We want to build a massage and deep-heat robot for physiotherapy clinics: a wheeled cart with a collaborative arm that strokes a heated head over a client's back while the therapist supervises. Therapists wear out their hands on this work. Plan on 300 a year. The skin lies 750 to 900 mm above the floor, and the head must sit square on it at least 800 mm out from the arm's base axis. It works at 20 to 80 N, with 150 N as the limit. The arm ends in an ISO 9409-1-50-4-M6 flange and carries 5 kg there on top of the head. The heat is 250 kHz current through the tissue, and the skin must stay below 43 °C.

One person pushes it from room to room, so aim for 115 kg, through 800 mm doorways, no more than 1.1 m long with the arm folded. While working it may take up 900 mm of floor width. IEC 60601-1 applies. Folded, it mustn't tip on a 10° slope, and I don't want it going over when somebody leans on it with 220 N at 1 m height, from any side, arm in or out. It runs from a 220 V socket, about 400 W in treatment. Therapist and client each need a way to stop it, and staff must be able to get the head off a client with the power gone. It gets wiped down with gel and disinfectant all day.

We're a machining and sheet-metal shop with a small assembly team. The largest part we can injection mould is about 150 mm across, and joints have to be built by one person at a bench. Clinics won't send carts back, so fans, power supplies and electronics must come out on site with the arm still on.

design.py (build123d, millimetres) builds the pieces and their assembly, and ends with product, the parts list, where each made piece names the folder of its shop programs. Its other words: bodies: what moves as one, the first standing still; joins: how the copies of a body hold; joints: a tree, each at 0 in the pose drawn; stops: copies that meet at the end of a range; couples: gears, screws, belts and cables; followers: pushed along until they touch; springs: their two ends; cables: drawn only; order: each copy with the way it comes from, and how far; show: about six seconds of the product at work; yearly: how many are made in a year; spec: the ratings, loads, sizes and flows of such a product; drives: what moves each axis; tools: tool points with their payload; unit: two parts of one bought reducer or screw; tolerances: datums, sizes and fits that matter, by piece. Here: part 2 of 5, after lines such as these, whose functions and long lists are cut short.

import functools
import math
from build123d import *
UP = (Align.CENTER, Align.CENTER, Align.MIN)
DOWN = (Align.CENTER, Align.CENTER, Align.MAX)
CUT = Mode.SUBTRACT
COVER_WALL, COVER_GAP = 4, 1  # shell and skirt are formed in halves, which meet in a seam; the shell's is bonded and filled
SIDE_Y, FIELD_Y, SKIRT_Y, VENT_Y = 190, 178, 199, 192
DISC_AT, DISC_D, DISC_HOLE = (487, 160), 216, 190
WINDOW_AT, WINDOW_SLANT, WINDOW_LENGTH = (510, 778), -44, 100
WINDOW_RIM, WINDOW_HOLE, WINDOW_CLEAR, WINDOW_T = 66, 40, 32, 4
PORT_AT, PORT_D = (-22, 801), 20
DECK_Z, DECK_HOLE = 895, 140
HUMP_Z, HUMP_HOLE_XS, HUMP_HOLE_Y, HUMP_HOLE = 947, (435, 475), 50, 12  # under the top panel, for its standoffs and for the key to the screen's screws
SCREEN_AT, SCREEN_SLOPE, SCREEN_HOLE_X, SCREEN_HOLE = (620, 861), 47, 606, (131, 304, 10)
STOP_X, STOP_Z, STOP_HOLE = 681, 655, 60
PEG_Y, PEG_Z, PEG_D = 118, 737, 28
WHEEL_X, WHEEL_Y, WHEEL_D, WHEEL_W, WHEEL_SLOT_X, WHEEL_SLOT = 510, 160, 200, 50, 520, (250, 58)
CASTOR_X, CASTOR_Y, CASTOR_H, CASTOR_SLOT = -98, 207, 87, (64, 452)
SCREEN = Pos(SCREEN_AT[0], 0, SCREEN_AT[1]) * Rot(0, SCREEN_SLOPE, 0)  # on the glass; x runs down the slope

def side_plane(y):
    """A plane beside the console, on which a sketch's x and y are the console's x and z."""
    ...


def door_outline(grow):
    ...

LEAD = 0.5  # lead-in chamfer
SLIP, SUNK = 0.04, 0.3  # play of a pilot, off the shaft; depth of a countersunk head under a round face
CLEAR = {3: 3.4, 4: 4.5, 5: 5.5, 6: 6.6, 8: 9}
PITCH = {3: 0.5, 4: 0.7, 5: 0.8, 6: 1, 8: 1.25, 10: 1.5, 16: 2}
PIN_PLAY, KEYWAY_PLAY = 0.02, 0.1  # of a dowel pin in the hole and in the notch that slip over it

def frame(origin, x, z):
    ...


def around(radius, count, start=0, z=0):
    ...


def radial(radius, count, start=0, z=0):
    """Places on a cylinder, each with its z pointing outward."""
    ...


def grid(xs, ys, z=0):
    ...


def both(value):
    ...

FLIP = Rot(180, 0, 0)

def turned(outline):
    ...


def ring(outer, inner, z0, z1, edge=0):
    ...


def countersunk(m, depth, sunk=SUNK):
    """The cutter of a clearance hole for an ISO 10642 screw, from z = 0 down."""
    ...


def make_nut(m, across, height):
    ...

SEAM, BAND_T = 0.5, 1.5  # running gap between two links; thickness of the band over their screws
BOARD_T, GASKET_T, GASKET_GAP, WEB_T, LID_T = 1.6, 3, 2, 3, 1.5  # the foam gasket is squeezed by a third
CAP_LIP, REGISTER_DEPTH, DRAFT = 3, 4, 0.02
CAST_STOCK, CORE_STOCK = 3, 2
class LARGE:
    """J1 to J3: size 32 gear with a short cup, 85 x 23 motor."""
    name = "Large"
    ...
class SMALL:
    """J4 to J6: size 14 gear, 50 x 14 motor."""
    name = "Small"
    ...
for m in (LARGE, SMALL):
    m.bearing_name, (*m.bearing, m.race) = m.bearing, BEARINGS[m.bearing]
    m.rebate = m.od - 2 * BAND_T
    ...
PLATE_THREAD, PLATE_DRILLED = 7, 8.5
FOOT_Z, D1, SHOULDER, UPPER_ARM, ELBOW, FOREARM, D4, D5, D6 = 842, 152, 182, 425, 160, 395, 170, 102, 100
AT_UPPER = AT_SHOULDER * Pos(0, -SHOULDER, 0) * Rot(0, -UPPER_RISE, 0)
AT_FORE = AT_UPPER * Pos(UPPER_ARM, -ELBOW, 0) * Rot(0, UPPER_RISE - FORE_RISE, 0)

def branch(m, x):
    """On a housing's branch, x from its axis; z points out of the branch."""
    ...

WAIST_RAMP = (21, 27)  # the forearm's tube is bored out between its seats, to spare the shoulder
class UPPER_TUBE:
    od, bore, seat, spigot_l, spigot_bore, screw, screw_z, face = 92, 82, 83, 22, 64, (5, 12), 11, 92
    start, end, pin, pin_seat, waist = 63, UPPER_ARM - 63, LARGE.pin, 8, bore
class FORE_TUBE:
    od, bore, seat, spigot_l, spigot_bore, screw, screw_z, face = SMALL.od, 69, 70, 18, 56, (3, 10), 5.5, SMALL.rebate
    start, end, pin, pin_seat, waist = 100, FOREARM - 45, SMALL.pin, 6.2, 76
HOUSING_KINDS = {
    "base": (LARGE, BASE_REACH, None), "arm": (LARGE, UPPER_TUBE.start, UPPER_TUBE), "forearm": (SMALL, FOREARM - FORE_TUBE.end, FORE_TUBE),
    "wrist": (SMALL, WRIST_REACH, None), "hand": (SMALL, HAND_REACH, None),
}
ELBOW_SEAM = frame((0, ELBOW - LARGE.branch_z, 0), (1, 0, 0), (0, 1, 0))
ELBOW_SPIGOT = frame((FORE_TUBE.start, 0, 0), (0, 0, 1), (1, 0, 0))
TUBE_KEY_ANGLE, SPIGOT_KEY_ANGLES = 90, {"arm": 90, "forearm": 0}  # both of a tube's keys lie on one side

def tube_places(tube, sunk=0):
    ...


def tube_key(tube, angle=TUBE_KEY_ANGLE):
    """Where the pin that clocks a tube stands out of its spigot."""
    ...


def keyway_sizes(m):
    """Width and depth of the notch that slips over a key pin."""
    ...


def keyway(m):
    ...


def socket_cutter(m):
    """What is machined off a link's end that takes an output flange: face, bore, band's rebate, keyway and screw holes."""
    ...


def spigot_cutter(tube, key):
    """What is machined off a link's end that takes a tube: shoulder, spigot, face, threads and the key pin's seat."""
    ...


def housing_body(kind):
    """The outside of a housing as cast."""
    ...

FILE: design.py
@functools.cache
def housing_core(kind, prints=5):
    """The room inside a housing as cast, and on past its three ends."""
    m, reach, tube = HOUSING_KINDS[kind]
    bore, stock, past = m.od - 2 * m.wall, 2 * CORE_STOCK, CAST_STOCK + prints
    neck = m.register - 3
    barrel = turned([(0, -past), (m.mouth - stock, -past), (m.mouth - stock, m.seat_z - CORE_STOCK, -2.5), (m.pilot - stock, m.seat_z - CORE_STOCK), (m.pilot - stock, m.ring_z), (bore - 8, m.ring_z), (bore, m.ring_z + 4),
                     (bore, m.top - 9), (neck, m.top - 6), (neck, m.top + past), (0, m.top + past)])
    wide, end, mouth = (reach - m.wall - 2, reach + tube.spigot_l, tube.spigot_bore) if tube else (reach - m.spigot_l - m.wall, reach, m.spigot - stock)
    arm = turned([(0, 0), (m.od * 0.95 - 2 * m.wall, 0), (bore - 1.5, wide, -3), (mouth, wide), (mouth, end + past), (0, end + past)])
    with BuildPart() as core:
        with Locations(branch(m, 0)):
            add(arm)
        Cylinder(m.od / 2 - 0.7, m.ring_z + 2, align=UP, mode=CUT)  # the gear's seat ring stays whole
        add(barrel, rotation=(0, 0, 180))
    return core.part


def gear_room(m):
    """The bore behind the lip seal's shoulder."""
    return m.gear_d + 0.6


@functools.cache
def make_housing(kind):
    m, reach, tube = HOUSING_KINDS[kind]
    far = m.od + 10
    seat = turned([(0, -10), (far, -10), (far, 0), (m.mouth, 0, LEAD), (m.mouth, m.seal_z), (gear_room(m), m.seal_z), (gear_room(m), m.seat_z), (m.pilot, m.seat_z, LEAD), (m.pilot, m.ring_z + 1), (0, m.ring_z + 1)])
    register = turned([(0, m.top - REGISTER_DEPTH), (m.register, m.top - REGISTER_DEPTH), (m.register, m.top, LEAD), (far, m.top), (far, m.top + 10), (0, m.top + 10)])
    end = branch(m, reach) * spigot_cutter(tube, tube_key(tube, SPIGOT_KEY_ANGLES[kind])) if tube else branch(m, reach + SEAM) * socket_cutter(m)
    body, core = housing_body(kind), housing_core(kind)
    with BuildPart() as housing:
        add(body)
        for cutter in (core, seat, register, end):
            add(cutter, mode=CUT)
        with Locations(around(m.gear_pcd / 2, m.gear_screws, 180 / m.gear_screws, m.seat_z)):
            Cylinder(m.gear_screw[0] / 2, m.ring_z - m.seat_z + 4, align=UP, mode=CUT)
        with Locations(m.gear_pin):
            Cylinder(m.pin[0] / 2, m.pin_seat, align=DOWN, mode=CUT)
    return housing.part


# Guide ellipses of the elbow, from its seam to its tube: inner point (x, y), outer point (x, y), height
ELBOW_SECTIONS = [((59, 88), (-59, 88), 118), ((59, 56), (-59, 38), 118), ((59, 42), (-68, -31), 122), ((64, 40), (-27, -62), 106), ((80, 40), (30, -41), 83), ((103, 40), (103, -40), 80)]
ELBOW_ROOM = [((52, 63), (-54, 63), 106), ((53, 44), (-55, 22), 108), ((55, 37), (-56, -30), 108), ((63, 36), (-15, -53), 92), ((80, 35.5), (36, -36), 75), ((94, 35.5), (94, -35.5), 71)]


def elbow_loft(sections):
    """A smooth body that follows the guide ellipses, in four quarters."""
    quarters = []
    for side, up in ((0, 1), (1, 1), (0, -1), (1, -1)):
        rows = [[(*ends[side], 0), (*ends[side], up * height / 2), (*((a + b) / 2 for a, b in zip(*ends)), up * height / 2)] for *ends, height in sections]
        quarters.append(Face.make_bezier_surface(rows, [[1, math.sqrt(0.5), 1]] * len(rows)))
    rims = [[edge for face in quarters for edge in face.edges() if all(abs(tuple(edge @ t)[axis] - sections[end][0][axis]) < 0.01 for t in (0, 0.5, 1))] for end, axis in ((0, 1), (-1, 0))]
    return Solid(Shell([*quarters, *(Face(Wire(rim)) for rim in rims)])).fix()


@functools.cache
def elbow_body():
    skin = elbow_loft(ELBOW_SECTIONS)
    with BuildPart() as body:
        add(skin)
        split(bisect_by=Plane.YZ.offset(FORE_TUBE.start + CAST_STOCK), keep=Keep.BOTTOM)
        with Locations(ELBOW_SPIGOT):
            Cylinder(FORE_TUBE.seat / 2 + CORE_STOCK, FORE_TUBE.spigot_l + CAST_STOCK, align=UP)
    return body.part


@functools.cache
def elbow_core(prints=5):
    room = elbow_loft(ELBOW_ROOM)
    with BuildPart() as core:
        add(room)
        with Locations(ELBOW_SEAM * Pos(0, 0, -26)):
            Cylinder(LARGE.spigot / 2 - CORE_STOCK - 1, 29 + prints, align=UP)
        with Locations(ELBOW_SPIGOT * Pos(0, 0, -12)):
            Cylinder(FORE_TUBE.spigot_bore / 2, 12 + FORE_TUBE.spigot_l + CAST_STOCK + prints, align=UP)
    return core.part


def make_elbow():
    body, cutters = elbow_body(), (elbow_core(), ELBOW_SEAM * socket_cutter(LARGE), ELBOW_SPIGOT * spigot_cutter(FORE_TUBE, tube_key(FORE_TUBE)))
    with BuildPart() as elbow:
        add(body)
        for cutter in cutters:
            add(cutter, mode=CUT)
    return elbow.part


def tube_outline(tube):
    length, deep, band = tube.end - tube.start, tube.spigot_l + 1, SMALL.spigot_l
    rebates = [(tube.face, band), (tube.od, band), (tube.od, length - band), (tube.face, length - band)] * (tube.face < tube.od)
    waist = [(tube.bore, length - WAIST_RAMP[0]), (tube.waist, length - WAIST_RAMP[1]), (tube.waist, WAIST_RAMP[1]), (tube.bore, WAIST_RAMP[0])] * (tube.waist > tube.bore)
    return [(tube.seat, 0, LEAD), (tube.face, 0, 0.3), *rebates, (tube.face, length, 0.3), (tube.seat, length, LEAD), (tube.seat, length - deep), (tube.bore, length - deep - 1), *waist, (tube.bore, deep + 1), (tube.seat, deep)]


def tube_holes(tube):
    return [end * at for end in (Location(), Pos(0, 0, tube.end - tube.start) * FLIP) for at in tube_places(tube)]


def make_tube(tube):
    body, sink, (width, depth) = turned(tube_outline(tube)), countersunk(tube.screw[0], 7), keyway_sizes(tube)
    with BuildPart() as link:
        add(body)
        with Locations(tube_holes(tube)):
            add(sink, mode=CUT)
        with BuildSketch(Plane(radial(tube.od / 2, 1, TUBE_KEY_ANGLE)[0])):
            with Locations((0, 0), (tube.start - tube.end, 0)):
                SlotOverall(2 * depth, width)
        extrude(amount=(tube.bore - tube.od) / 2 - 1, mode=CUT)
    return link.part


COLLAR_OUTLINE = [(UPPER_TUBE.od + 0.5, 0, LEAD), (LARGE.od, 0, LEAD), (LARGE.od, 8, -2), (UPPER_TUBE.od + 8, 21), (UPPER_TUBE.od + 7, 24, LEAD), (UPPER_TUBE.od + 0.5, 24, LEAD)]


COLLAR_SCREW = radial(LARGE.od / 2, 1, 180, 4.5)[0]  # set screw


@functools.cache
def make_collar():
    body = turned(COLLAR_OUTLINE)
    with BuildPart() as collar:
        add(body)
        with Locations(COLLAR_SCREW):
            Hole(2, (LARGE.od - UPPER_TUBE.od) / 2 + 1)
    return collar.part


FOOT_D, FOOT_T, FOOT_PCD, FOOT_PILOT, FOOT_BORE = 149, 12, 132, 106, 96  # the foot lies under the deck
FOOT_BASE = LARGE.branch_z - D1
FOOT_PLACES, FOOT_PIN, FOOT_PIN_PLACES = around(FOOT_PCD / 2, 4, 45), (8, 20), around(FOOT_PCD / 2, 1, 180)
FOOT_OUTLINE = [(FOOT_BORE, FOOT_BASE - 4, LEAD), (FOOT_PILOT - 0.1, FOOT_BASE - 4, LEAD), (FOOT_PILOT - 0.1, FOOT_BASE), (FOOT_D, FOOT_BASE, LEAD), (FOOT_D, FOOT_BASE + FOOT_T, LEAD), (LARGE.od, FOOT_BASE + FOOT_T),
                (LARGE.od, -LARGE.spigot_l), (LARGE.rebate, -LARGE.spigot_l), (LARGE.rebate, -SEAM, 0.3), (LARGE.spigot, -SEAM, LEAD), (LARGE.spigot, -LARGE.spigot_l - SEAM), (FOOT_BORE, -LARGE.spigot_l - SEAM)]


def make_foot():
    body, sink, notch = turned(FOOT_OUTLINE), countersunk(LARGE.seam_screw[0], 9), keyway(LARGE)
    with BuildPart() as foot:
        add(body)
        add(notch, mode=CUT)
        with Locations([Pos(0, 0, FOOT_BASE + FOOT_T) * at for at in FOOT_PIN_PLACES]):
            Hole((FOOT_PIN[0] + PIN_PLAY) / 2, FOOT_T)
        with Locations([Pos(0, 0, FOOT_BASE + FOOT_T) * at for at in FOOT_PLACES]):
            Hole(CLEAR[8] / 2, FOOT_T)
        with Locations(LARGE.seam_places):
            add(sink, mode=CUT)
    return foot.part


# Clamp bands with clips for the treatment lead
CLAMP_W, CLAMP_T, CLAMP_SPLIT, CLAMP_LUG, CLAMP_SCREW = 22, 3.5, 2, (9, 5), (3, 16)
CLIP_BORE, CLIP_T, CLIP_MOUTH = 15, 3, 13
FORE_CLAMPS = [AT_FORE * Pos(x, 0, 0) * Rot(turn, 0, 0) * frame((0, 0, 0), (0, 1, 0), (1, 0, 0)) for x, turn in ((127, -10), (199, 175), (263, -10))]
UPPER_CLAMPS = [AT_UPPER * frame((134, 0, 0), (0, 0, -1), (-1, 0, 0))]


def clip_outline(y):
    with BuildSketch() as clip:
        with Locations((0, y + CLIP_T + CLIP_BORE / 2 + 1)):
            Circle(CLIP_BORE / 2 + CLIP_T)
            with Locations((0, -CLIP_BORE / 2 - 2)):
                Rectangle(CLIP_BORE - 2, 2 * CLIP_T + 2)
            Circle(CLIP_BORE / 2, mode=CUT)
            Trapezoid(CLIP_MOUTH + 6, CLIP_BORE, 72, rotation=180, align=(Align.CENTER, Align.MAX), mode=CUT)
    return clip.sketch


def clamp_place(tube, y):
    return frame((0.5 - tube.od / 2 - CLAMP_T - CLAMP_LUG[0] / 2, y, CLAMP_W / 2), (1, 0, 0), (0, 1, 0))


@functools.cache
def make_clamp(tube):
    radius, clip = tube.od / 2 + 0.1, clip_outline(tube.od / 2 + CLAMP_T)
    with BuildPart() as clamp:
        with BuildSketch():
            Circle(radius + CLAMP_T)
            RectangleRounded(radius + CLAMP_T + CLAMP_LUG[0], CLAMP_SPLIT + 2 * CLAMP_LUG[1], 1.5, align=(Align.MAX, Align.CENTER))
            add(clip)
            Circle(radius, mode=CUT)
            Rectangle(2 * radius, CLAMP_SPLIT, align=(Align.MAX, Align.CENTER), mode=CUT)
        extrude(amount=CLAMP_W)
        with Locations(clamp_place(tube, 0)):
            Cylinder(CLEAR[3] / 2, CLAMP_SPLIT + 2 * CLAMP_LUG[1], mode=CUT)
    return clamp.part


WRIST_CLIP_H, WRIST_SADDLE_H, WRIST_CLIP_ARC, WRIST_CLIP_TURN = 15, 8, (55, 125), 72


def make_wrist_clip():
    radius, clip = SMALL.od / 2 + 0.05, clip_outline(SMALL.od / 2 + 2)
    with BuildPart() as saddle:
        with BuildSketch():
            Circle(radius + CLIP_T)
            Polygon((0, 0), *(Vector(2 * radius, 0).rotate(Axis.Z, angle) for angle in WRIST_CLIP_ARC), align=None, mode=Mode.INTERSECT)
            add(clip)
            Circle(radius, mode=CUT)
        extrude(amount=WRIST_SADDLE_H)
        with BuildSketch():
            add(clip)
            Circle(radius, mode=CUT)
        extrude(amount=WRIST_CLIP_H)
    return saddle.part


# ---------------------------------------------------------------- tool flange and head; the head's z = 0 is the flange's face
TOOL_D, TOOL_FACE, TOOL_NECK, TOOL_ROOM, TOOL_FLOOR = 82, SMALL.branch_z - D6, 13, 58, 15
ISO_BOSS, ISO_PCD, ISO_PILOT, ISO_DOWEL = 63, 50, 31.5, 6  # ISO 9409-1-50-4-M6
ISO_PLACES, DOWEL_PLACE, DOWEL_L, DOWEL_OUT = around(ISO_PCD / 2, 4), around(ISO_PCD / 2, 1, 45)[0], 14, 6
TOOL_WAY, TOOL_BOARD_D, TOOL_POST_PCD, TOOL_POST = 22, 48, 38, 6
TOOL_FLOOR_Z, TOOL_PORT_Z = TOOL_FACE + TOOL_FLOOR, -26
TOOL_POSTS = around(TOOL_POST_PCD / 2, 2, 135)
TOOL_PORT, TOOL_BUTTON = (radial(TOOL_D / 2, 1, angle, TOOL_PORT_Z)[0] for angle in (0, -90))
TOOL_PORT_D, TOOL_BUTTON_D = 8, 12
# Mouths of the sockets on the tool board: how far from the axis, and how far aside
TOOL_POWER, TOOL_SIGNAL, TOOL_PORT_SOCKET, TOOL_BUTTON_SOCKET = (9, -6), (9, 4), (17, 0), (17, 0)

TOOL_OUTLINE = [(ISO_PILOT, TOOL_FACE, LEAD), (ISO_BOSS - SLIP, TOOL_FACE, LEAD), (ISO_BOSS - SLIP, TOOL_FACE + TOOL_NECK), (TOOL_D, TOOL_FACE + TOOL_NECK, 1.5), (TOOL_D, -SMALL.spigot_l), (SMALL.rebate, -SMALL.spigot_l),
                (SMALL.rebate, -SEAM, 0.3), (SMALL.spigot, -SEAM, LEAD), (SMALL.spigot, -SMALL.spigot_l - SEAM), (TOOL_ROOM, -SMALL.spigot_l - SEAM), (TOOL_ROOM, TOOL_FLOOR_Z), (TOOL_WAY, TOOL_FLOOR_Z, LEAD),
                (TOOL_WAY, TOOL_FACE + 6), (ISO_PILOT, TOOL_FACE + 6)]


def make_tool_flange():
    body, sink, notch = turned(TOOL_OUTLINE), countersunk(SMALL.seam_screw[0], 8), keyway(SMALL)
    with BuildPart() as flange:
        add(body)
        add(notch, mode=CUT)
        with Locations(Pos(0, 0, TOOL_FACE) * DOWEL_PLACE):
            Cylinder(ISO_DOWEL / 2, DOWEL_L - DOWEL_OUT, align=UP, mode=CUT)
        with Locations(SMALL.seam_places):
            add(sink, mode=CUT)
        with Locations([Pos(0, 0, TOOL_FLOOR_Z) * at for at in ISO_PLACES]):
            Hole(3, TOOL_FLOOR)
        with Locations([Pos(0, 0, TOOL_FLOOR_Z) * at for at in TOOL_POSTS]):
            Hole(1.5, TOOL_FLOOR)
        for at, d in ((TOOL_PORT, TOOL_PORT_D), (TOOL_BUTTON, TOOL_BUTTON_D)):
            with Locations(at):
                Hole(d / 2, (TOOL_D - TOOL_ROOM) / 2 + 1)
    return flange.part


def make_tool_board():
    with BuildPart() as board:
        with BuildSketch():
            Circle(TOOL_BOARD_D / 2)
            with Locations(TOOL_POSTS):
                Circle(1.6, mode=CUT)
        extrude(amount=BOARD_T)
    return board.part


def make_tool_socket():
    return turned([(0, -13), (TOOL_PORT_D, -13, LEAD), (TOOL_PORT_D, 0), (10, 0), (10, 1.5, 0.4), (6, 1.5), (6, -3), (0, -3)])


def make_teach_button():
    return turned([(0, -14), (TOOL_BUTTON_D, -14, LEAD), (TOOL_BUTTON_D, 0), (13.5, 0), (13.5, 0.8, 0.3), (10, 0.8), (10, 0), (9, 0), (9, 0.8, 0.3), (0, 0.8)])


ADAPTER_D, ADAPTER_TOP, ADAPTER_T, ADAPTER_SINK = 80, 7, 14, 6.5
RING_START, SENSOR_THREAD, DOWEL_HOLE = -22.5, 8.5, 6.1
ADAPTER_PLACES = radial(ADAPTER_D / 2, 4, RING_START, -ADAPTER_T / 2)
ADAPTER_OUTLINE = [(ISO_PILOT, -ADAPTER_T, LEAD), (ADAPTER_D, -ADAPTER_T, LEAD), (ADAPTER_D, ADAPTER_TOP, 1), (ISO_BOSS, ADAPTER_TOP, LEAD), (ISO_BOSS, 0), (ISO_PILOT, 0, LEAD)]


def make_adapter():
    body, sink = turned(ADAPTER_OUTLINE), countersunk(3, (ADAPTER_D - ISO_PILOT) / 2 + 1)
    with BuildPart() as adapter:
        add(body)
        with Locations([Pos(0, 0, -ADAPTER_T) * at * FLIP for at in ISO_PLACES]):
            CounterBoreHole(CLEAR[6] / 2, 5.5, ADAPTER_SINK, ADAPTER_T)
        with Locations(DOWEL_PLACE):
            Hole(DOWEL_HOLE / 2, ADAPTER_T)
        with Locations(ADAPTER_PLACES):
            add(sink, mode=CUT)
    return adapter.part


SENSOR_D, SENSOR_END, NECK_D, NECK_TOP, NECK_SCREW_Z = 64, -44, 82, -15.5, -37
HEAD_D, HEAD_TOP, HEAD_END, HEAD_WALL = 118, -48, -126, 3
HEAD_BORE = HEAD_D - 2 * HEAD_WALL
HEAD_PORT, HEAD_PORT_D = radial(HEAD_D / 2, 1, 0, -81)[0], 16
HEAD_VENTS, HEAD_VENT_D = [at for z in (-113, -118) for at in radial(HEAD_D / 2, 36, 5, z)], 2
SEAT_TOP, SEAT_T, SEAT_HOLE, SEAT_RIM, SEAT_SCREW_Z, COVER_T = -90.5, 7, 41, (101, 5.5), -99.5, 2.5
SLIDE_D, TOWER_D, TOWER_TOP, TOWER_LAND = 40, 47, -67, 8
POINTER, POINTER_PLACE = (3, 6), around(52, 1, -90, HEAD_END + COVER_T)[0]  # a pin under the head, by which its tool point is taught
POINTER_SEAT = POINTER[0] - 0.02  # reamed undersize: the press fit alone holds the pin
NECK_PLACES, SEAT_PLACES = radial(NECK_D / 2, 4, RING_START, NECK_SCREW_Z), radial(HEAD_D / 2, 4, 0, SEAT_SCREW_Z)
HEAD_POSTS, GUIDE_D, GUIDE_L, GUIDE_STUD, GUIDE_THREAD = around(42, 3, 45), 6, 26, (4, 6), 7
HEAD_OUTLINE = [(HEAD_BORE, HEAD_END, 0.3), (HEAD_D, HEAD_END, 1), (HEAD_D, HEAD_TOP, 1), (NECK_D, HEAD_TOP), (NECK_D, NECK_TOP, LEAD), (SENSOR_D, NECK_TOP, LEAD), (SENSOR_D, SENSOR_END), (50, SENSOR_END),
                (50, HEAD_TOP - 4), (HEAD_BORE - 1.6, HEAD_TOP - 4), (HEAD_BORE - 1.6, SEAT_TOP), (HEAD_BORE, SEAT_TOP)]


def make_force_sensor():
    top, tool = ISO_PILOT - SLIP, SENSOR_D - SLIP
    body = turned([(8, SENSOR_END), (tool, SENSOR_END, 1), (tool, -30), (44, -30), (44, -28), (60, -28), (60, -ADAPTER_T, 1), (top, -ADAPTER_T), (top, -1, 1), (8, -1)])
    with BuildPart() as sensor:
        add(body)
        with Locations(radial(ISO_PILOT / 2, 4, RING_START, -ADAPTER_T / 2), radial(SENSOR_D / 2, 4, RING_START, NECK_SCREW_Z)):
            Hole(1.5, SENSOR_THREAD)
    return sensor.part


def make_head_body():
    body, sink, deep = turned(HEAD_OUTLINE), countersunk(3, 4, 0.1), countersunk(3, (NECK_D - SENSOR_D) / 2 + 1)
    with BuildPart() as head:
        add(body)
        with Locations(NECK_PLACES):
            add(deep, mode=CUT)
        with Locations(SEAT_PLACES):
            add(sink, mode=CUT)
        with Locations(HEAD_VENTS):
            Hole(HEAD_VENT_D / 2, HEAD_WALL + 1)
        with Locations(HEAD_PORT):
            Hole(HEAD_PORT_D / 2, HEAD_WALL + 3)
    return head.part


def make_head_socket():
    return turned([(0, -16), (HEAD_PORT_D, -16, LEAD), (HEAD_PORT_D, 0), (22, 0), (22, 2, 0.8), (18, 2), (18, 5, 0.4), (14, 5), (14, -6), (0, -6)])


SEAT_FOOT = SEAT_TOP - SEAT_T - SEAT_RIM[1]
SEAT_OUTLINE = [(SEAT_HOLE, SEAT_TOP - SEAT_T, LEAD), (SEAT_RIM[0], SEAT_TOP - SEAT_T), (SEAT_RIM[0], SEAT_FOOT, 0.3), (HEAD_BORE - 0.1, SEAT_FOOT, LEAD), (HEAD_BORE - 0.1, SEAT_TOP, LEAD), (TOWER_D, SEAT_TOP, -1),
                (TOWER_D, TOWER_TOP, LEAD), (SLIDE_D, TOWER_TOP, 0.3), (SLIDE_D, TOWER_TOP - TOWER_LAND), (SEAT_HOLE, TOWER_TOP - TOWER_LAND - 2)]


def make_buffer_seat():
    body = turned(SEAT_OUTLINE)
    with BuildPart() as seat:
        add(body)
        with Locations([Pos(0, 0, SEAT_TOP) * at for at in HEAD_POSTS]):
            Hole(GUIDE_STUD[0] / 2, SEAT_T)
        with Locations([at * Pos(0, 0, -HEAD_WALL) for at in SEAT_PLACES]):
            Hole(1.5, PLATE_THREAD)
    return seat.part


# The electrode floats against a foam ring: about 40 N lifts it off the cover, and 150 N brings it to the seat. The insulator is its plunger,
# and slides greased in two hard-anodised lands, the cover's collar and the seat's tower; the three shafts, in slots, only keep it from turning
FLOAT, BUFFER_D, BUFFER_T, BUFFER_PRELOAD = 5, 64, 12, 1
INSULATOR_D, INSULATOR_NECK, INSULATOR_WELL, SLIDE_PLAY, GUIDE_SLOT, SPRING_WASHER = SEAT_RIM[0] - 3, 28, 28, 0.25, GUIDE_D + 0.4, (18.1, 10.2, 2.2)
COVER_COLLAR, WIPER, WIPER_GROOVE = (TOWER_D, 13), (37.5, 1.5), 2  # an O-ring in the cover's collar keeps gel out of the head
CONE_TOP, TIP_TOP, TIP_FACE, TIP_D, TIP_BORE = -128, -136, -170, 78, 18.5
LOBES, LOBE_PCD, LOBE_D, LOBE_H, LOBE_STUD, LOBE_SEAT, FLUTE_D, FLUTE_PCD = 6, 50, 22, 10, (20, 8), 23, 12, 84
LOBE_HOLLOW = (17, 4)  # each lobe is a hollow plug, and closes a deep seat that lightens the electrode
STEM_D, STEM_TOP, STEM_BORE, SHANK_D, SHANK_KNURL, STEM_FLANGE, NOSE_D, NOSE_PITCH, NOSE_L, RELIEF_W = 10, -95, 4, 12, 12.1, (26, 3), 20, 1.5, 15, 2.5
# A thermistor is potted in each lobe and in the pad between them, flush with the contact face. Slanted holes take the lobes' leads to the stem's bore
PROBE_D, PROBE_L, PAD_D, PAD_SPIGOT, PAD_HOLLOW = 4, 12, 20, 3.5, 15
LEAD_WAY_D, LEAD_WAY_SLANT, LEAD_WAY_Z = 2.5, 30, -168  # where the holes' axes meet the electrode's
BUFFER_RIM = BUFFER_T - BUFFER_PRELOAD - FLOAT
INSULATOR_TOP = SEAT_TOP - SEAT_T - FLOAT - BUFFER_RIM
INSULATOR_FOOT, PLUNGER_D = HEAD_END + COVER_COLLAR[1], SLIDE_D - SLIDE_PLAY
WIPER_Z, SHANK_TOP, NOSE_TOP, CONTACT_Z = HEAD_END + 2.5, INSULATOR_TOP - 2.5, TIP_TOP - STEM_FLANGE[1], TIP_FACE - LOBE_H
NOSE_END, PROBE_TOP = NOSE_TOP - NOSE_L, CONTACT_Z + PROBE_L
LOBE_PLACES = around(LOBE_PCD / 2, LOBES, 0, TIP_FACE)
LEAD_WAYS = [at * Rot(0, 90 - LEAD_WAY_SLANT, 0) for at in around(0, LOBES, 0, LEAD_WAY_Z)]  # each z points up the hole, to its lobe's seat
LEAD_WAY_L = (LOBE_PCD - LOBE_STUD[0] / 2) / 2 / math.cos(math.radians(LEAD_WAY_SLANT))
COVER_OUTLINE = [(SLIDE_D, HEAD_END, LEAD), (HEAD_BORE - 0.2, HEAD_END, 0.3), (HEAD_BORE - 0.2, HEAD_END + COVER_T, LEAD), (COVER_COLLAR[0], HEAD_END + COVER_T, -1), (COVER_COLLAR[0], INSULATOR_FOOT, 0.3), (SLIDE_D, INSULATOR_FOOT, 1)]
COVER_PLACES = [Pos(0, 0, HEAD_END) * at * FLIP for at in HEAD_POSTS]
INSULATOR_OUTLINE = [(SHANK_D, CONE_TOP), (INSULATOR_NECK, CONE_TOP, LEAD), (INSULATOR_NECK, HEAD_END), (PLUNGER_D, HEAD_END, LEAD), (PLUNGER_D, INSULATOR_FOOT), (INSULATOR_D, INSULATOR_FOOT, LEAD),
                     (INSULATOR_D, INSULATOR_TOP + BUFFER_RIM, LEAD), (PLUNGER_D, INSULATOR_TOP + BUFFER_RIM), (PLUNGER_D, TOWER_TOP + 1, 1), (INSULATOR_WELL, TOWER_TOP + 1, LEAD), (INSULATOR_WELL, INSULATOR_TOP), (SHANK_D, INSULATOR_TOP)]
BUFFER_POCKET = (BUFFER_D + 1, SEAT_HOLE)
CONE_OUTLINE = [(SHANK_D + 0.3, TIP_TOP), (46, TIP_TOP), (46, TIP_TOP + 2.5), (INSULATOR_NECK, CONE_TOP), (SHANK_D + 0.3, CONE_TOP)]
STEM_OUTLINE = [(STEM_BORE, NOSE_END), (NOSE_D, NOSE_END, 1), (NOSE_D, NOSE_TOP), (STEM_FLANGE[0], NOSE_TOP, 0.3), (STEM_FLANGE[0], TIP_TOP, 0.3), (SHANK_KNURL, TIP_TOP), (SHANK_KNURL, SHANK_TOP, LEAD), (STEM_D, SHANK_TOP),
                (STEM_D, STEM_TOP, 1), (STEM_BORE, STEM_TOP)]
STEM_RELIEFS = ((STEM_D - 2.2, SHANK_TOP), (NOSE_D - 2.2, NOSE_TOP - RELIEF_W))  # diameter, lower edge
PAD_OUTLINE = [(PROBE_D, CONTACT_Z), (PAD_D, CONTACT_Z, -5), (PAD_D, TIP_FACE), (TIP_BORE - 0.1, TIP_FACE), (TIP_BORE - 0.1, TIP_FACE + PAD_SPIGOT, 0.3), (PAD_HOLLOW, TIP_FACE + PAD_SPIGOT), (PAD_HOLLOW, PROBE_TOP), (PROBE_D, PROBE_TOP)]
TIP_OUTLINE = [(TIP_BORE, TIP_FACE, 0.3), (TIP_D - 4, TIP_FACE, -1), (TIP_D, TIP_FACE + 10, -4), (TIP_D, TIP_TOP - 11, -5), (48, TIP_TOP), (STEM_FLANGE[0] + 0.4, TIP_TOP), (STEM_FLANGE[0] + 0.4, NOSE_TOP), (TIP_BORE, NOSE_TOP)]
TIP_THREAD = NOSE_L + 3
LOBE_KNURL = LOBE_STUD[0] + 0.08  # over the knurl of a lobe's stud
LOBE_OUTLINE = [(PROBE_D, -LOBE_H), (LOBE_D, -LOBE_H, -6), (LOBE_D, 0), (LOBE_KNURL, 0), (LOBE_KNURL, LOBE_STUD[1], LEAD), (LOBE_HOLLOW[0], LOBE_STUD[1]), (LOBE_HOLLOW[0], -LOBE_HOLLOW[1]), (PROBE_D, -LOBE_HOLLOW[1])]


def make_head_cover():
    body, sink = turned(COVER_OUTLINE), countersunk(3, COVER_T, 0.1)
    with BuildPart() as cover:
        add(body)
        with Locations(COVER_PLACES):
            add(sink, mode=CUT)
        with Locations(POINTER_PLACE):
            Hole(POINTER_SEAT / 2, COVER_T)
    return cover.part


@functools.cache
def make_guide_shaft():
    m, stud = GUIDE_STUD
    return turned([(0, -stud), (m, -stud, LEAD), (m, 0), (GUIDE_D, 0, 0.2), (GUIDE_D, GUIDE_L, LEAD), (3, GUIDE_L), (3, GUIDE_L - GUIDE_THREAD), (0, GUIDE_L - GUIDE_THREAD)])


def guide_slots():
    """Open to the rim, so that the acetal grows freely with warmth."""
    with BuildSketch() as slots:
        with Locations(HEAD_POSTS):
            with Locations((GUIDE_D - 1, 0)):
                SlotCenterToCenter(2 * GUIDE_D, GUIDE_SLOT)
    return slots.sketch


def make_insulator():
    body, groove = turned(INSULATOR_OUTLINE), ring(SLIDE_D, WIPER[0], *(WIPER_Z + z for z in both(WIPER_GROOVE / 2)))
    pocket, slots = ring(*BUFFER_POCKET, INSULATOR_TOP, INSULATOR_TOP + BUFFER_RIM), guide_slots()
    with BuildPart() as insulator:
        add(body)
        add([groove, pocket], mode=CUT)
        with BuildSketch(Plane.XY.offset(INSULATOR_FOOT)):
            add(slots)
        extrude(amount=SEAT_TOP - INSULATOR_FOOT, mode=CUT)
    return insulator.part


def make_wiper():
    with BuildPart() as o_ring:
        Torus(sum(WIPER) / 2, WIPER[1] / 2)
    return o_ring.part


def make_buffer():
    return ring(BUFFER_D, SEAT_HOLE, 0, BUFFER_T)


def make_cone():
    return turned(CONE_OUTLINE)


def make_stem():
    body, reliefs = turned(STEM_OUTLINE), [ring(NOSE_D + 1, d, z, z + RELIEF_W) for d, z in STEM_RELIEFS]
    with BuildPart() as stem:
        add(body)
        add(reliefs, mode=CUT)
    return stem.part


def make_probe_pad():
    return turned(PAD_OUTLINE)


def make_electrode():
    body = turned(TIP_OUTLINE)
    with BuildPart() as tip:
        add(body)
        with Locations((0, 0, NOSE_TOP)):
            Cylinder(NOSE_D / 2, TIP_THREAD, align=DOWN, mode=CUT)
        with Locations(LOBE_PLACES):
            Cylinder(LOBE_STUD[0] / 2, LOBE_SEAT, align=UP, mode=CUT)
        with Locations(LEAD_WAYS):
            Cylinder(LEAD_WAY_D / 2, LEAD_WAY_L, align=UP, mode=CUT)
        with Locations(around(FLUTE_PCD / 2, LOBES, 180 / LOBES, TIP_FACE)):
            Cylinder(FLUTE_D / 2, TIP_TOP - TIP_FACE, align=UP, mode=CUT)
    return tip.part


@functools.cache
def make_lobe():
    return turned(LOBE_OUTLINE)


@functools.cache
def make_thermistor():
    return turned([(0, 0), (PROBE_D - 0.1, 0, 0.2), (PROBE_D - 0.1, PROBE_L), (0, PROBE_L)])


# ---------------------------------------------------------------- console: trim
DOOR_FRAME_T, DOOR_FRAME_LAP, DOOR_FRAME_W, DOOR_WAY_XS, DOOR_WAY_ZS = 8, 8, 14, (-17, 367), (326, 691)  # both shelves pass through the frame
DOOR_HOLES, DOOR_INSERT = [(-32, 500), (120, 703), (120, 312), (386, 515)], (4, 8)  # the left door is screwed on for service; the right one is a blind cover on foam tape
POST, POST_WALL, POST_XS = 30, 4, (-30, 380)
POST_Y = FIELD_Y - COVER_WALL - DOOR_FRAME_T - POST / 2
POST_HOLES = ((350, 665), (450, 580))  # heights of the door frames' screws in the rear and the front posts
DOOR_SCREWS = [(x, z) for x, heights in zip(POST_XS, POST_HOLES) for z in heights]
DISC_T, DISC_DISH = 3, 4
BLOCK, BLOCK_XS, BLOCK_HOLE = (60, 36, 12), (120, 280), 26
NOSE_BLOCK_AT, NOSE_BLOCK_TURN = (683.05, 60, 170), 4.6  # on the skirt's front wall, which falls back by this angle
PANEL_XS, PANEL_W, PANEL_R, PANEL_T, PANEL_ROUND, PANEL_POST = (362, 528), 250, (45, 12), 4, 3, 60
PANEL_SCREWS, CARRIER_SCREWS, PANEL_SEAL = *(grid([x], both(HUMP_HOLE_Y)) for x in HUMP_HOLE_XS), (24, HUMP_HOLE, 3)
BEZEL, BEZEL_R, BEZEL_T, BEZEL_ROUND = (244, 344), 48, 11, 5
BEZEL_RIDGE, BEZEL_CROWN = 26, 2  # its back follows the shell's draft, from a flat middle
BEZEL_END = BEZEL_T + (BEZEL[1] - BEZEL_RIDGE) / 2 * math.tan(math.radians(BEZEL_CROWN))
# A soft foam seal in two halves lies round the shell's opening, squeezed by about a third
BEZEL_SEAL_X, BEZEL_SEAL, BEZEL_SEAL_W, BEZEL_SEAL_T, BEZEL_SEAL_BUTT = -4.5, (197, SCREEN_HOLE[1], 14), 6, 3, 0.15
GLASS, GLASS_R, GLASS_T, DISPLAY, DISPLAY_R, DISPLAY_T = (226, 320), 38, 3, (170, 296), 4, 46
VESA = grid(both(50), both(50), -DISPLAY_T)  # VESA 100
STOP_SINK, STOP_PANEL, STOP_TRAVEL, DISH_D = 11, 3, 5, STOP_HOLE - 2 * COVER_GAP
STOP = frame((STOP_X - 1, 0, STOP_Z), (0, 1, 0), (1, 0, 0))
DISH_OUTLINE = [(31, -STOP_SINK), (DISH_D, -STOP_SINK, LEAD), (DISH_D, 0), (DISH_D - 4, 0, -3), (34, 1.5 - STOP_SINK), (31, 1.5 - STOP_SINK)]
# The stop switch is built onto its plate at the bench, and goes in from the front; the dish hides the plate's two screws
STOP_PLATE_D, STOP_BORE, STOP_SCREWS = STOP_HOLE - 1, 22.3, grid([0], both(25))
TRIM_D, TRIM_HUB, TRIM_T, TRIM_DROP = 220, 134, 5, 13
DECK_SEAL = (DECK_HOLE + 3, TRIM_HUB, 12)  # a foam ring between the trim's hub and the deck
SEAM_STRIP, SEAM_RIDGE = (40, 3, 90), 1.6  # bonded behind the shell's seam, down the front and under the deck
SEAM_STRIPS = [Pos(675.45, 0, 400), Pos(675.65, 0, 500), frame((215, 0, 890.55), (0, 0, 1), (-1, 0, 0))]
TRIM_OUTLINE = [(LARGE.od + 0.3, -TRIM_DROP, LEAD), (TRIM_HUB, -TRIM_DROP, LEAD), (TRIM_HUB, 0), (TRIM_D, 0), (TRIM_D, TRIM_T, -4), (LARGE.od + 0.3, TRIM_T, LEAD)]
TRIM = Pos(0, 0, DECK_Z)
PEG_L, PEG_STUD, PEG_RELIEF = 62, (6, 9), (4.6, 2)
PEG_OUTLINE = [(0, -PEG_STUD[1]), (PEG_STUD[0], -PEG_STUD[1], 0.6), (PEG_STUD[0], 0), (PEG_D, 0, LEAD), (PEG_D, PEG_L, -6), (0, PEG_L)]


def on_sides(y, t):
    """Places for a flat piece, drawn in the console's x and z, that lies from y outward on the left and on the right."""
    return [side_plane(y + t).location, side_plane(-y).location]


def facing_out(x, y, z):
    return [frame((x, side * y, z), (1, 0, 0), (0, side, 0)) for side in (1, -1)]


SERVICE_SINKS = [Pos(*at) * FLIP for at in DOOR_HOLES]


def make_door():
    outline = door_outline(0)
    with BuildPart() as door:
        extrude(outline, amount=COVER_WALL, dir=(0, 0, 1))
    return door.part


def make_service_door():
    plain, sink = make_door(), countersunk(4, COVER_WALL, 0.1)
    with BuildPart() as door:
        add(plain)
        with Locations(SERVICE_SINKS):
            add(sink, mode=CUT)
    return door.part


def door_frame_sinks(side):
    return [Pos(*at) * (FLIP if side == "Left" else Pos(0, 0, DOOR_FRAME_T)) for at in DOOR_SCREWS]


def door_way():
    inner = door_outline(-DOOR_FRAME_W)
    with BuildSketch() as opening:
        add(inner)
        with Locations((DOOR_WAY_XS[0], DOOR_WAY_ZS[0])):
            RectangleRounded(*(high - low for low, high in (DOOR_WAY_XS, DOOR_WAY_ZS)), DOOR_FRAME_W, align=(Align.MIN, Align.MIN), mode=Mode.INTERSECT)
    return opening.sketch


def make_door_frame(side):
    outer, inner, sink = door_outline(DOOR_FRAME_LAP), door_way(), countersunk(4, DOOR_FRAME_T, 0.1)
    with BuildPart() as rim:
        with BuildSketch():
            add(outer)
            add(inner, mode=CUT)
            if side == "Left":
                with Locations(DOOR_HOLES):
                    Circle((DOOR_INSERT[0] + 1) / 2, mode=CUT)
        extrude(amount=DOOR_FRAME_T, dir=(0, 0, 1))
        with Locations(door_frame_sinks(side)):
            add(sink, mode=CUT)
    return rim.part


@functools.cache
def make_insert():
    m, length = DOOR_INSERT
    return ring(m + 1, m, -length, 0)


def disc_face(z):
    rim = DISC_HOLE / 2 - 4
    with BuildLine() as line:
        Spline((0, z - DISC_DISH), (rim / 2, z - DISC_DISH * 0.6), (rim, z), tangents=((1, 0), (1, 0)))
        Line((rim, z), (DISC_D / 2, z))
    return line.line


def make_disc():
    back, front = disc_face(0), disc_face(DISC_T)
    with BuildPart() as disc:
        with BuildSketch(Plane.XZ):
            with BuildLine():
                add([back, front])
                Line((0, -DISC_DISH), (0, DISC_T - DISC_DISH))
                Line((DISC_D / 2, 0), (DISC_D / 2, DISC_T))
            make_face()
        revolve(axis=Axis.Z)
    return disc.part


def make_skirt_block():
    with BuildPart() as block:
        Box(*BLOCK, align=(Align.CENTER, Align.MAX, Align.MIN))
        with Locations((0, -BLOCK_HOLE, BLOCK[2])):
            Hole(CLEAR[5] / 2)
    return block.part


def seam_strip_section():
    half, t = SEAM_STRIP[0] / 2, SEAM_STRIP[1]
    return [(0, 0), (-SEAM_RIDGE, half), (-SEAM_RIDGE - t, half), (-SEAM_RIDGE - t, -half), (-SEAM_RIDGE, -half)]


def make_seam_strip():
    with BuildPart() as strip:
        with BuildSketch():
            Polygon(*seam_strip_section(), align=None)
        extrude(amount=SEAM_STRIP[2])
    return strip.part


WINDOW_BEVEL = 2


def make_window_rim():
    with BuildPart() as rim:
        with BuildSketch():
            SlotCenterToCenter(WINDOW_LENGTH, WINDOW_RIM)
            SlotCenterToCenter(WINDOW_LENGTH, WINDOW_CLEAR, mode=CUT)
        extrude(amount=WINDOW_T)
        chamfer(rim.faces().sort_by(Axis.Z)[-1].edges(), WINDOW_BEVEL)
    return rim.part


def make_window_pane():
    with BuildPart() as pane:
        with BuildSketch():
            SlotCenterToCenter(WINDOW_LENGTH, WINDOW_HOLE - 1)
        extrude(amount=WINDOW_T)
    return pane.part


def make_top_panel():
    sink = countersunk(4, PANEL_T, 0.1)
    with BuildPart() as panel:
        with BuildSketch() as outline:
            with Locations((PANEL_XS[0], 0)):
                Rectangle(PANEL_XS[1] - PANEL_XS[0], PANEL_W, align=(Align.MIN, Align.CENTER))
            for end, radius in zip(outline.vertices().group_by(Axis.X), PANEL_R):
                fillet([outline.vertices().sort_by_distance(v)[0] for v in end], radius)
        extrude(amount=PANEL_T)
        fillet(panel.faces().sort_by(Axis.Z)[-1].edges(), PANEL_ROUND)
        with Locations([Pos(0, 0, PANEL_T) * at for at in PANEL_SCREWS]):
            add(sink, mode=CUT)
    return panel.part


def bezel_outlines():
    """Outside, the glass's rebate, and the opening."""
    return [RectangleRounded(size[0] + 2 * gap, size[1] + 2 * gap, r + gap) for size, r, gap in ((BEZEL, BEZEL_R, 0), (GLASS, GLASS_R, 0.3), (DISPLAY, DISPLAY_R, 1))]


def make_bezel():
    outside, rebate, opening = bezel_outlines()
    with BuildPart() as bezel:
        extrude(outside, amount=-BEZEL_END)
        fillet(bezel.faces().sort_by(Axis.Z)[-1].edges(), BEZEL_ROUND)
        with BuildSketch(Plane.YZ.offset(-BEZEL[0])):
            with Locations((0, -BEZEL_T)):
                Trapezoid(BEZEL_RIDGE + 2 * BEZEL_T / math.tan(math.radians(BEZEL_CROWN)), BEZEL_T, BEZEL_CROWN, align=(Align.CENTER, Align.MAX))
        extrude(amount=2 * BEZEL[0], mode=CUT)
        extrude(rebate, amount=-GLASS_T, mode=CUT)
        extrude(opening, amount=-BEZEL_END, mode=CUT)
    return bezel.part


@functools.cache
def make_bezel_seal():
    length, width, radius = BEZEL_SEAL
    with BuildPart() as seal:
        with BuildSketch():
            RectangleRounded(length + 2 * BEZEL_SEAL_W, width + 2 * BEZEL_SEAL_W, radius + BEZEL_SEAL_W)
            RectangleRounded(*BEZEL_SEAL, mode=CUT)
            with Locations((0, BEZEL_SEAL_BUTT)):
                Rectangle(2 * length, width, align=(Align.CENTER, Align.MAX), mode=CUT)
        extrude(amount=BEZEL_SEAL_T)
    return seal.part


def make_screen():
    with BuildPart() as screen:
        with BuildSketch():
            RectangleRounded(*GLASS, GLASS_R)
        extrude(amount=-GLASS_T)
        with BuildSketch():
            RectangleRounded(*DISPLAY, DISPLAY_R)
        extrude(amount=-DISPLAY_T)
        with Locations([at * FLIP for at in VESA]):
            Hole(2, 8)
    return screen.part


def make_stop_dish():
    return turned(DISH_OUTLINE)


def make_stop_plate():
    sink = countersunk(3, STOP_PANEL, 0.1)
    with BuildPart() as plate:
        with BuildSketch():
            Circle(STOP_PLATE_D / 2)
            Circle(STOP_BORE / 2, mode=CUT)
        extrude(amount=STOP_PANEL)
        with Locations([Pos(0, 0, STOP_PANEL) * at for at in STOP_SCREWS]):
            add(sink, mode=CUT)
    return plate.part


def make_stop_body():
    return turned([(0, -13), (22, -13), (22, 0), (29.5, 0), (29.5, 11, 1), (12.2, 11), (12.2, -4), (16, -4), (16, -6 - STOP_TRAVEL), (0, -6 - STOP_TRAVEL)])


def make_stop_head():
    return turned([(0, -6), (15.8, -6), (15.8, -4), (12, -4), (12, 16), (30, 16, -1), (30, 36, -4), (0, 37)])


def make_stop_nut():
    return ring(29, 22, -6, 0, LEAD)


def make_stop_contacts():
    """Two normally closed blocks on a coupling, which clips onto the body's end."""
    with BuildPart() as contacts:
        with BuildSketch(Plane.XY.offset(-13)):
            RectangleRounded(29.5, 29.5, 2)
        extrude(amount=-6)
        with Locations(grid(both(5), [0], -19)):
            Box(9.7, 38, 28, align=DOWN)
    return contacts.part


def make_deck_trim():
    return turned(TRIM_OUTLINE)


def make_deck_seal():
    return ring(*DECK_SEAL[:2], -DECK_SEAL[2], 0)


@functools.cache
def make_panel_seal():
    return ring(*PANEL_SEAL[:2], 0, PANEL_SEAL[2])


def make_peg():
    body, relief = turned(PEG_OUTLINE), ring(PEG_D, PEG_RELIEF[0], -PEG_RELIEF[1], 0)
    with BuildPart() as peg:
        add(body)
        add(relief, mode=CUT)
    return peg.part


def make_clinch_nut():
    return turned([(6, -0.9), (CLINCH_D, -0.9), (CLINCH_D, 0), (11, 0), (11, 4), (6, 4)])


# Three sockets of three sizes, so that no plug fits the wrong one: thread, flange, mouth, and the nut's width
LEAD_SOCKET, PAD_SOCKET, REMOTE_SOCKET = (PORT_D - 1, 24, 15, 23), (16, 20, 11, 19), (12, 15, 8, 14)
RELEASE_D, RELEASE_TRAVEL, PANEL_NUT_T = 19, 2, 3


def make_panel_socket(size):
    thread, flange, mouth, _ = size
    return turned([(0, -13), (thread, -13, LEAD), (thread, 0), (flange, 0), (flange, 1.5, 0.5), (mouth, 1.5), (mouth, -8), (0, -8)])


def make_socket_nut(size):
    return make_nut(size[0], size[3], PANEL_NUT_T)


def make_release_body():
    return turned([(0, -22), (RELEASE_D, -22, LEAD), (RELEASE_D, 0), (22, 0), (22, 1.5, 0.5), (14, 1.5), (14, -3), (15.2, -3), (15.2, -4 - RELEASE_TRAVEL), (0, -4 - RELEASE_TRAVEL)])


def make_release_head():
    return turned([(0, -4), (15, -4), (15, -3), (13.8, -3), (13.8, 1.5, 0.3), (0, 1.5)])


# ---------------------------------------------------------------- console: frame and wheels
BASE_Z, PLATE_T, MOUNT_T = 117, 8, 14.5
BASE_TOP, TOP_Z = BASE_Z + PLATE_T, FOOT_Z - MOUNT_T - PLATE_T
BASE_XS, BASE_W, NOSE_W, TOP_XS, TOP_W = (-125, 402, 545), 348, 230, (-92, 410), 330
POST_SOCKET = POST + 0.3  # the posts stand in cut-outs of both plates, flush with their outer faces
BASE_WINDOW_X, BASE_WINDOW = 390, (160, 140)
MOUNT, MOUNT_BOLTS, CABLE_HOLE = (176, 230), grid(both(68), both(95)), 80
TOP_WINDOW_X, TOP_WINDOW = 215, (200, 230)
CASTOR_BEAM, AXLE_BEAM, HUB = (40, 30), (40, 40), 60
CASTOR_BEAM_L, AXLE_BEAM_L = 2 * CASTOR_Y + 32, 2 * WHEEL_Y - HUB - 0.4

CASTOR_BOLTS, AXLE_BOLTS = grid([CASTOR_X], both(100)), grid([WHEEL_X], (-60, 0, 60))
AXLE_D, AXLE_HEAD, AXLE_THREAD, AXLE_TAPPED, AXLE_DRILLED = 20, (30, 5), (16, 22), 27, 34
BLOCK_SCREWS = grid(BLOCK_XS, both(VENT_Y - COVER_WALL - BLOCK_HOLE))
TRANSFORMER_AT, TRANSFORMER, TRANSFORMER_WASHER = (215, 0), (160, 70), (24, 8.4, 2)  # ISO 7093 washer
BASE_EARTH, TOP_EARTH, MOUNT_EARTH, BACK_EARTH = (10, 36), (0, 145), (0, 90), (0, -165)
EARTH_WASHER = (10, 5.3, 0.6)  # DIN 6798 A, on a spot that is masked when the steel is coated
P_CLIP_D, P_CLIP_BAND, P_CLIP_SCREW = 5, (10, 1.2), 10  # P-clips under the top plate: cable, band, and from cable to screw
CABLE_CLIPS = [Pos(x, y) * Rot(180, 0, 90 * side) for x, y, side in ((-55, 0, 1), (60, 60, 1), (100, 125, -1), (300, 125, -1), (-5, -130, 1))]
CLIP_HOLES = [at * Pos(P_CLIP_SCREW, 0) for at in CABLE_CLIPS]
# Each shelf is a drawer behind the left door. Its far lip slides under the hooks of two welded rails, and two screws hold its near lip to their ends.
# The rear panel lies on the posts' backs. The wide holes of both take up the frame's tolerance.
SHELF_ZS, SHELF_T, SHELF_W, SHELF_LIPS, SHELF_SCREW_DROP, SHELF_PLAY, FRAME_HOLE = (418, 535), 2, 320, (15, 20), 13, 1, 5.5
SHELF_X, SHELF_L = sum(POST_XS) / 2, POST_XS[1] - POST_XS[0] - POST - 2 * SHELF_PLAY
SHELF_HALF = (SHELF_W - SHELF_T) / 2
SHELF_PROFILE = [(-SHELF_HALF, SHELF_LIPS[0]), (-SHELF_HALF, -SHELF_T / 2), (SHELF_HALF, -SHELF_T / 2), (SHELF_HALF, -SHELF_LIPS[1])]
SHELF = Pos(SHELF_X, 0) * Rot(0, 0, 90)  # a shelf's x runs across the console
RAIL_W, RAIL_T, RAIL_HOOK = 20, 3, 14
RAIL_Z, RAIL_ENDS, HOOK_Z = -SHELF_T - RAIL_T / 2, (-SHELF_W / 2 - 4, SHELF_W / 2 - SHELF_T - RAIL_T / 2), SHELF_LIPS[0] + SHELF_PLAY + RAIL_T / 2
RAIL_PROFILE = [(RAIL_ENDS[1], -SHELF_LIPS[1]), (RAIL_ENDS[1], RAIL_Z), (RAIL_ENDS[0], RAIL_Z), (RAIL_ENDS[0], HOOK_Z), (RAIL_ENDS[0] + RAIL_HOOK, HOOK_Z)]
RAIL_PLACES = grid([0], both(SHELF_L / 2 + SHELF_PLAY - RAIL_W / 2))
RAIL_THREAD = radial(SHELF_W / 2 - SHELF_T, 1, 0, -SHELF_SCREW_DROP)[0]
SHELF_PLACES = [at * RAIL_THREAD * Pos(0, 0, SHELF_T) for at in RAIL_PLACES]
BACK_X, BACK_Z, BACK_H, BACK_T, BACK_SCREW_ZS = -105, 515, 490, 3, (310, 720)
BACK = frame((BACK_X, 0, BACK_Z), (0, 1, 0), (1, 0, 0))
BACK_HALF, BACK_EDGE, BACK_LEG = POST_Y - POST / 2 - BACK_T / 2, POST_Y + POST / 2 - 2, POST_XS[0] - POST / 2 - BACK_X
BACK_SIDE = [(BACK_HALF, BACK_T / 2), (BACK_HALF, BACK_LEG - BACK_T / 2), (BACK_EDGE, BACK_LEG - BACK_T / 2)]
BACK_PROFILE = [*((-y, z) for y, z in BACK_SIDE[::-1]), *BACK_SIDE]
BACK_PLACES = [at * FLIP for at in grid(both(POST_Y), [z - BACK_Z for z in BACK_SCREW_ZS], BACK_LEG - BACK_T)]
PAD_AT, RELEASE_AT = (-88, 45), (88, 45)
NOSE_T, NOSE_STAY_W, NOSE_XS = 3, 190, (WHEEL_X - 15, 560, 672)  # ties the skirt's front to the frame
NOSE_PROFILE = [*((x, BASE_TOP + NOSE_T / 2) for x in NOSE_XS[:2]), *((x, NOSE_BLOCK_AT[2] - NOSE_T / 2) for x in NOSE_XS[1:])]
NOSE_BLOCKS = [Pos(NOSE_BLOCK_AT[0], side * NOSE_BLOCK_AT[1], NOSE_BLOCK_AT[2]) * Rot(0, 0, side * NOSE_BLOCK_TURN - 90) for side in (1, -1)]
NOSE_THREADS = [at * Pos(0, -BLOCK_HOLE) for at in NOSE_BLOCKS]
FAN, FAN_T, FAN_PITCH, FAN_YS, GUARD_WIRE = 120, 25, 105, (115, -25), 1.6
FAN_SCREWS = [Pos(0, y) * at for y in FAN_YS for at in grid(both(FAN_PITCH / 2), both(FAN_PITCH / 2))]
INLET_AT, INLET_HOLE, INLET_SCREW, REMOTE_AT, PEG_AT, CLINCH_D = (-55, -165), (27.5, 47.5), 20, (55, -165), (-PEG_Y, PEG_Z - BACK_Z), 8.7  # IEC 60320 C14
# Both fans come out to the rear on their tray, and leave the way open to the shelves' plugs
TRAY_Y, TRAY, TRAY_T, TRAY_WAY = sum(FAN_YS) / 2, (148, 286), 2, (FAN + 3, FAN_YS[0] - FAN_YS[1] + FAN + 3)
TRAY_SCREWS = grid(both(TRAY[0] / 2 - 6), [TRAY_Y + y for y in both(FAN)])
# The screen goes in from the front on its carrier, whose slotted leg is screwed to the bracket from above, through the holes under the top panel
BRACKET_T, BRACKET_W, BRACKET_XS, CARRIER_X, CARRIER_SLOT = 4, 140, (340, 392, 500), 458, 14
BRACKET_TOP = HUMP_Z - PANEL_POST
BRACKET_PROFILE = [*((x, TOP_Z + PLATE_T + BRACKET_T / 2) for x in BRACKET_XS[:2]), *((x, BRACKET_TOP - BRACKET_T / 2) for x in BRACKET_XS[1:])]
CARRIER_Z, CARRIER_END = BRACKET_TOP + BRACKET_T / 2, (SCREEN * Pos(62, 0, -DISPLAY_T - BRACKET_T / 2)).position
CARRIER_PROFILE = [(CARRIER_X, CARRIER_Z), (CARRIER_END.X - (CARRIER_Z - CARRIER_END.Z) / math.tan(math.radians(SCREEN_SLOPE)), CARRIER_Z), (CARRIER_END.X, CARRIER_END.Z)]
BRACKET_SCREWS = grid([BRACKET_XS[0] + 20], both(50))
STAY_T, STAY_W, STAY_NOSE, STAY_PITCH, STAY_HOLE = 2, 60, 30, 40, 43.5  # the stop button's stay takes a blow to the front posts
STAY = frame((POST_XS[1] + POST / 2, 0, STOP_Z), (0, 1, 0), (1, 0, 0))
STAY_REACH = STOP.position.X - STOP_SINK - STOP_PANEL - STAY.position.X
STAY_HALF = [(POST_Y + 13, STAY_T / 2), (POST_Y - 16, STAY_T / 2), (STAY_NOSE, STAY_REACH - STAY_T / 2)]
STAY_PROFILE = [*((-y, z) for y, z in STAY_HALF), *STAY_HALF[::-1]]
STAY_PLACES = grid(both(POST_Y), both(STAY_PITCH / 2), STAY_T)

# Bought units: size, the place of the middle of their terminal end, and the spacing of their M4 threads
TERMINAL_X, TERMINAL_H = 12, 12
UNITS = {
    "Arm supply": ((225, 124, 41), (TERMINAL_X, -94, SHELF_ZS[0]), (150, 50)), "Logic supply": ((215, 115, 30), (TERMINAL_X, 27, SHELF_ZS[0]), (150, 50)), "Safety relay": ((120, 60, 90), (TERMINAL_X, 116, SHELF_ZS[0]), (80, 36)),
    "RF generator": ((310, 190, 120), (TERMINAL_X, -55, SHELF_ZS[1]), (264, 140)), "Arm controller": ((245, 90, 150), (TERMINAL_X, 100, SHELF_ZS[1]), (190, 50)), "Mains filter": ((90, 52, 40), (55, -80, BASE_TOP), (50, 30)),
    "Back-up battery": ((160, 60, 80), (180, 116, SHELF_ZS[0]), (120, 36)),
    "Inrush limiter": ((75, 52, 30), (55, 80, BASE_TOP), (50, 30)),  # keeps the transformer's switch-on surge off the fuses
}


def unit_place(name):
    return Pos(*UNITS[name][1])


def unit_holes(name):
    (length, _, _), _, (along, across) = UNITS[name]
    return grid([length / 2 + x for x in both(along / 2)], both(across / 2))


def unit_screws(*names):
    return [unit_place(name) * at for name in names for at in unit_holes(name)]


def plan(places):
    return [(at.position.X, at.position.Y) for at in places]


SHELF_UNITS = (("Arm supply", "Logic supply", "Safety relay", "Back-up battery"), ("RF generator", "Arm controller"))
BASE_UNITS = ("Mains filter", "Inrush limiter")
BASE_THREADS = {5: plan(BLOCK_SCREWS) + [BASE_EARTH], 8: [TRANSFORMER_AT]}
TOP_THREADS = {8: plan(MOUNT_BOLTS), 5: plan(BRACKET_SCREWS) + [TOP_EARTH], 4: plan(CLIP_HOLES)}


def make_base_plate():
    with BuildPart() as plate:
        with BuildSketch() as outline:
            for end, width in zip(BASE_XS[1:], (BASE_W, NOSE_W)):
                with Locations((BASE_XS[0], 0)):
                    Rectangle(end - BASE_XS[0], width, align=(Align.MIN, Align.CENTER))
            fillet(outline.vertices(), 8)
            with Locations((BASE_WINDOW_X, 0)):
                RectangleRounded(*BASE_WINDOW, 20, mode=CUT)
            with Locations(grid(POST_XS, both(POST_Y))):
                RectangleRounded(POST_SOCKET, POST_SOCKET, POST_WALL + 1, mode=CUT)
            with Locations(plan(LEG_SEATS)):
                RectangleRounded(LEG_TENON[0] + LEG_TENON_PLAY, LEG_TENON[1] + LEG_TENON_PLAY, LEG_TENON[2], mode=CUT)
            for places, d in ((plan(CASTOR_BOLTS + AXLE_BOLTS + LEG_BOLT_PLACES), CLEAR[8]), (plan(unit_screws(*BASE_UNITS)), CLEAR[4]), *((v, k) for k, v in BASE_THREADS.items())):
                with Locations(places):
                    Circle(d / 2, mode=CUT)
        extrude(amount=PLATE_T)
    return plate.part


def make_top_plate():
    with BuildPart() as plate:
        with BuildSketch():
            with Locations((TOP_XS[0], 0)):
                RectangleRounded(TOP_XS[1] - TOP_XS[0], TOP_W, 8, align=(Align.MIN, Align.CENTER))
            with Locations(grid(POST_XS, both(POST_Y + POST / 2))):
                RectangleRounded(POST_SOCKET, POST_SOCKET + POST, POST_WALL + 1, mode=CUT)
            Circle(CABLE_HOLE / 2, mode=CUT)
            with Locations((TOP_WINDOW_X, 0)):
                RectangleRounded(*TOP_WINDOW, 30, mode=CUT)
            for m, places in TOP_THREADS.items():
                with Locations(places):
                    Circle(m / 2, mode=CUT)
        extrude(amount=PLATE_T)
    return plate.part


def make_mounting_plate():
    with BuildPart() as plate:
        with BuildSketch():
            RectangleRounded(*MOUNT, 15)
            Circle(FOOT_PILOT / 2, mode=CUT)
            with Locations(MOUNT_BOLTS):
                Circle(CLEAR[8] / 2, mode=CUT)
            with Locations(FOOT_PLACES):
                Circle(4, mode=CUT)
            with Locations(MOUNT_EARTH):
                Circle(2.5, mode=CUT)
        extrude(amount=MOUNT_T)
        with Locations([Pos(0, 0, MOUNT_T) * at for at in FOOT_PIN_PLACES]):
            Hole(FOOT_PIN[0] / 2, FOOT_PIN[1] / 2)
    return plate.part


def post_threads():
    """M4 through both walls: the place on the near face of each."""
    across, along = [z for heights in POST_HOLES for z in heights], [*BACK_SCREW_ZS, *(STOP_Z + z for z in both(STAY_PITCH / 2))]
    return [radial(POST / 2, 1, angle, z - BASE_Z)[0] for angle, heights in ((90, across), (0, along)) for z in heights]


@functools.cache
def make_post():
    with BuildPart() as post:
        with BuildSketch():
            RectangleRounded(POST, POST, POST_WALL + 1)
            RectangleRounded(POST - 2 * POST_WALL, POST - 2 * POST_WALL, 1, mode=CUT)
        extrude(amount=TOP_Z + PLATE_T - BASE_Z)
        with Locations(post_threads()):
            Cylinder(2, POST, align=DOWN, mode=CUT)
    return post.part


def make_castor_beam():
    with BuildPart() as beam:
        Box(CASTOR_BEAM[0], CASTOR_BEAM_L, CASTOR_BEAM[1], align=DOWN)
        with Locations([(0, y) for _, y in plan(CASTOR_BOLTS)]):
            Hole(4)
        with Locations(grid([0], both(CASTOR_Y))):
            Hole(5)
    return beam.part


def axle_seats():
    return facing_out(0, AXLE_BEAM_L / 2, WHEEL_D / 2 - BASE_Z)


def make_axle_beam():
    with BuildPart() as beam:
        Box(AXLE_BEAM[0], AXLE_BEAM_L, AXLE_BEAM[1], align=DOWN)
        with Locations([(0, y) for _, y in plan(AXLE_BOLTS)]):
            Hole(4)
        with Locations(axle_seats()):
            Hole(AXLE_THREAD[0] / 2, AXLE_TAPPED)
            Hole((AXLE_THREAD[0] - PITCH[16]) / 2, AXLE_DRILLED)
    return beam.part
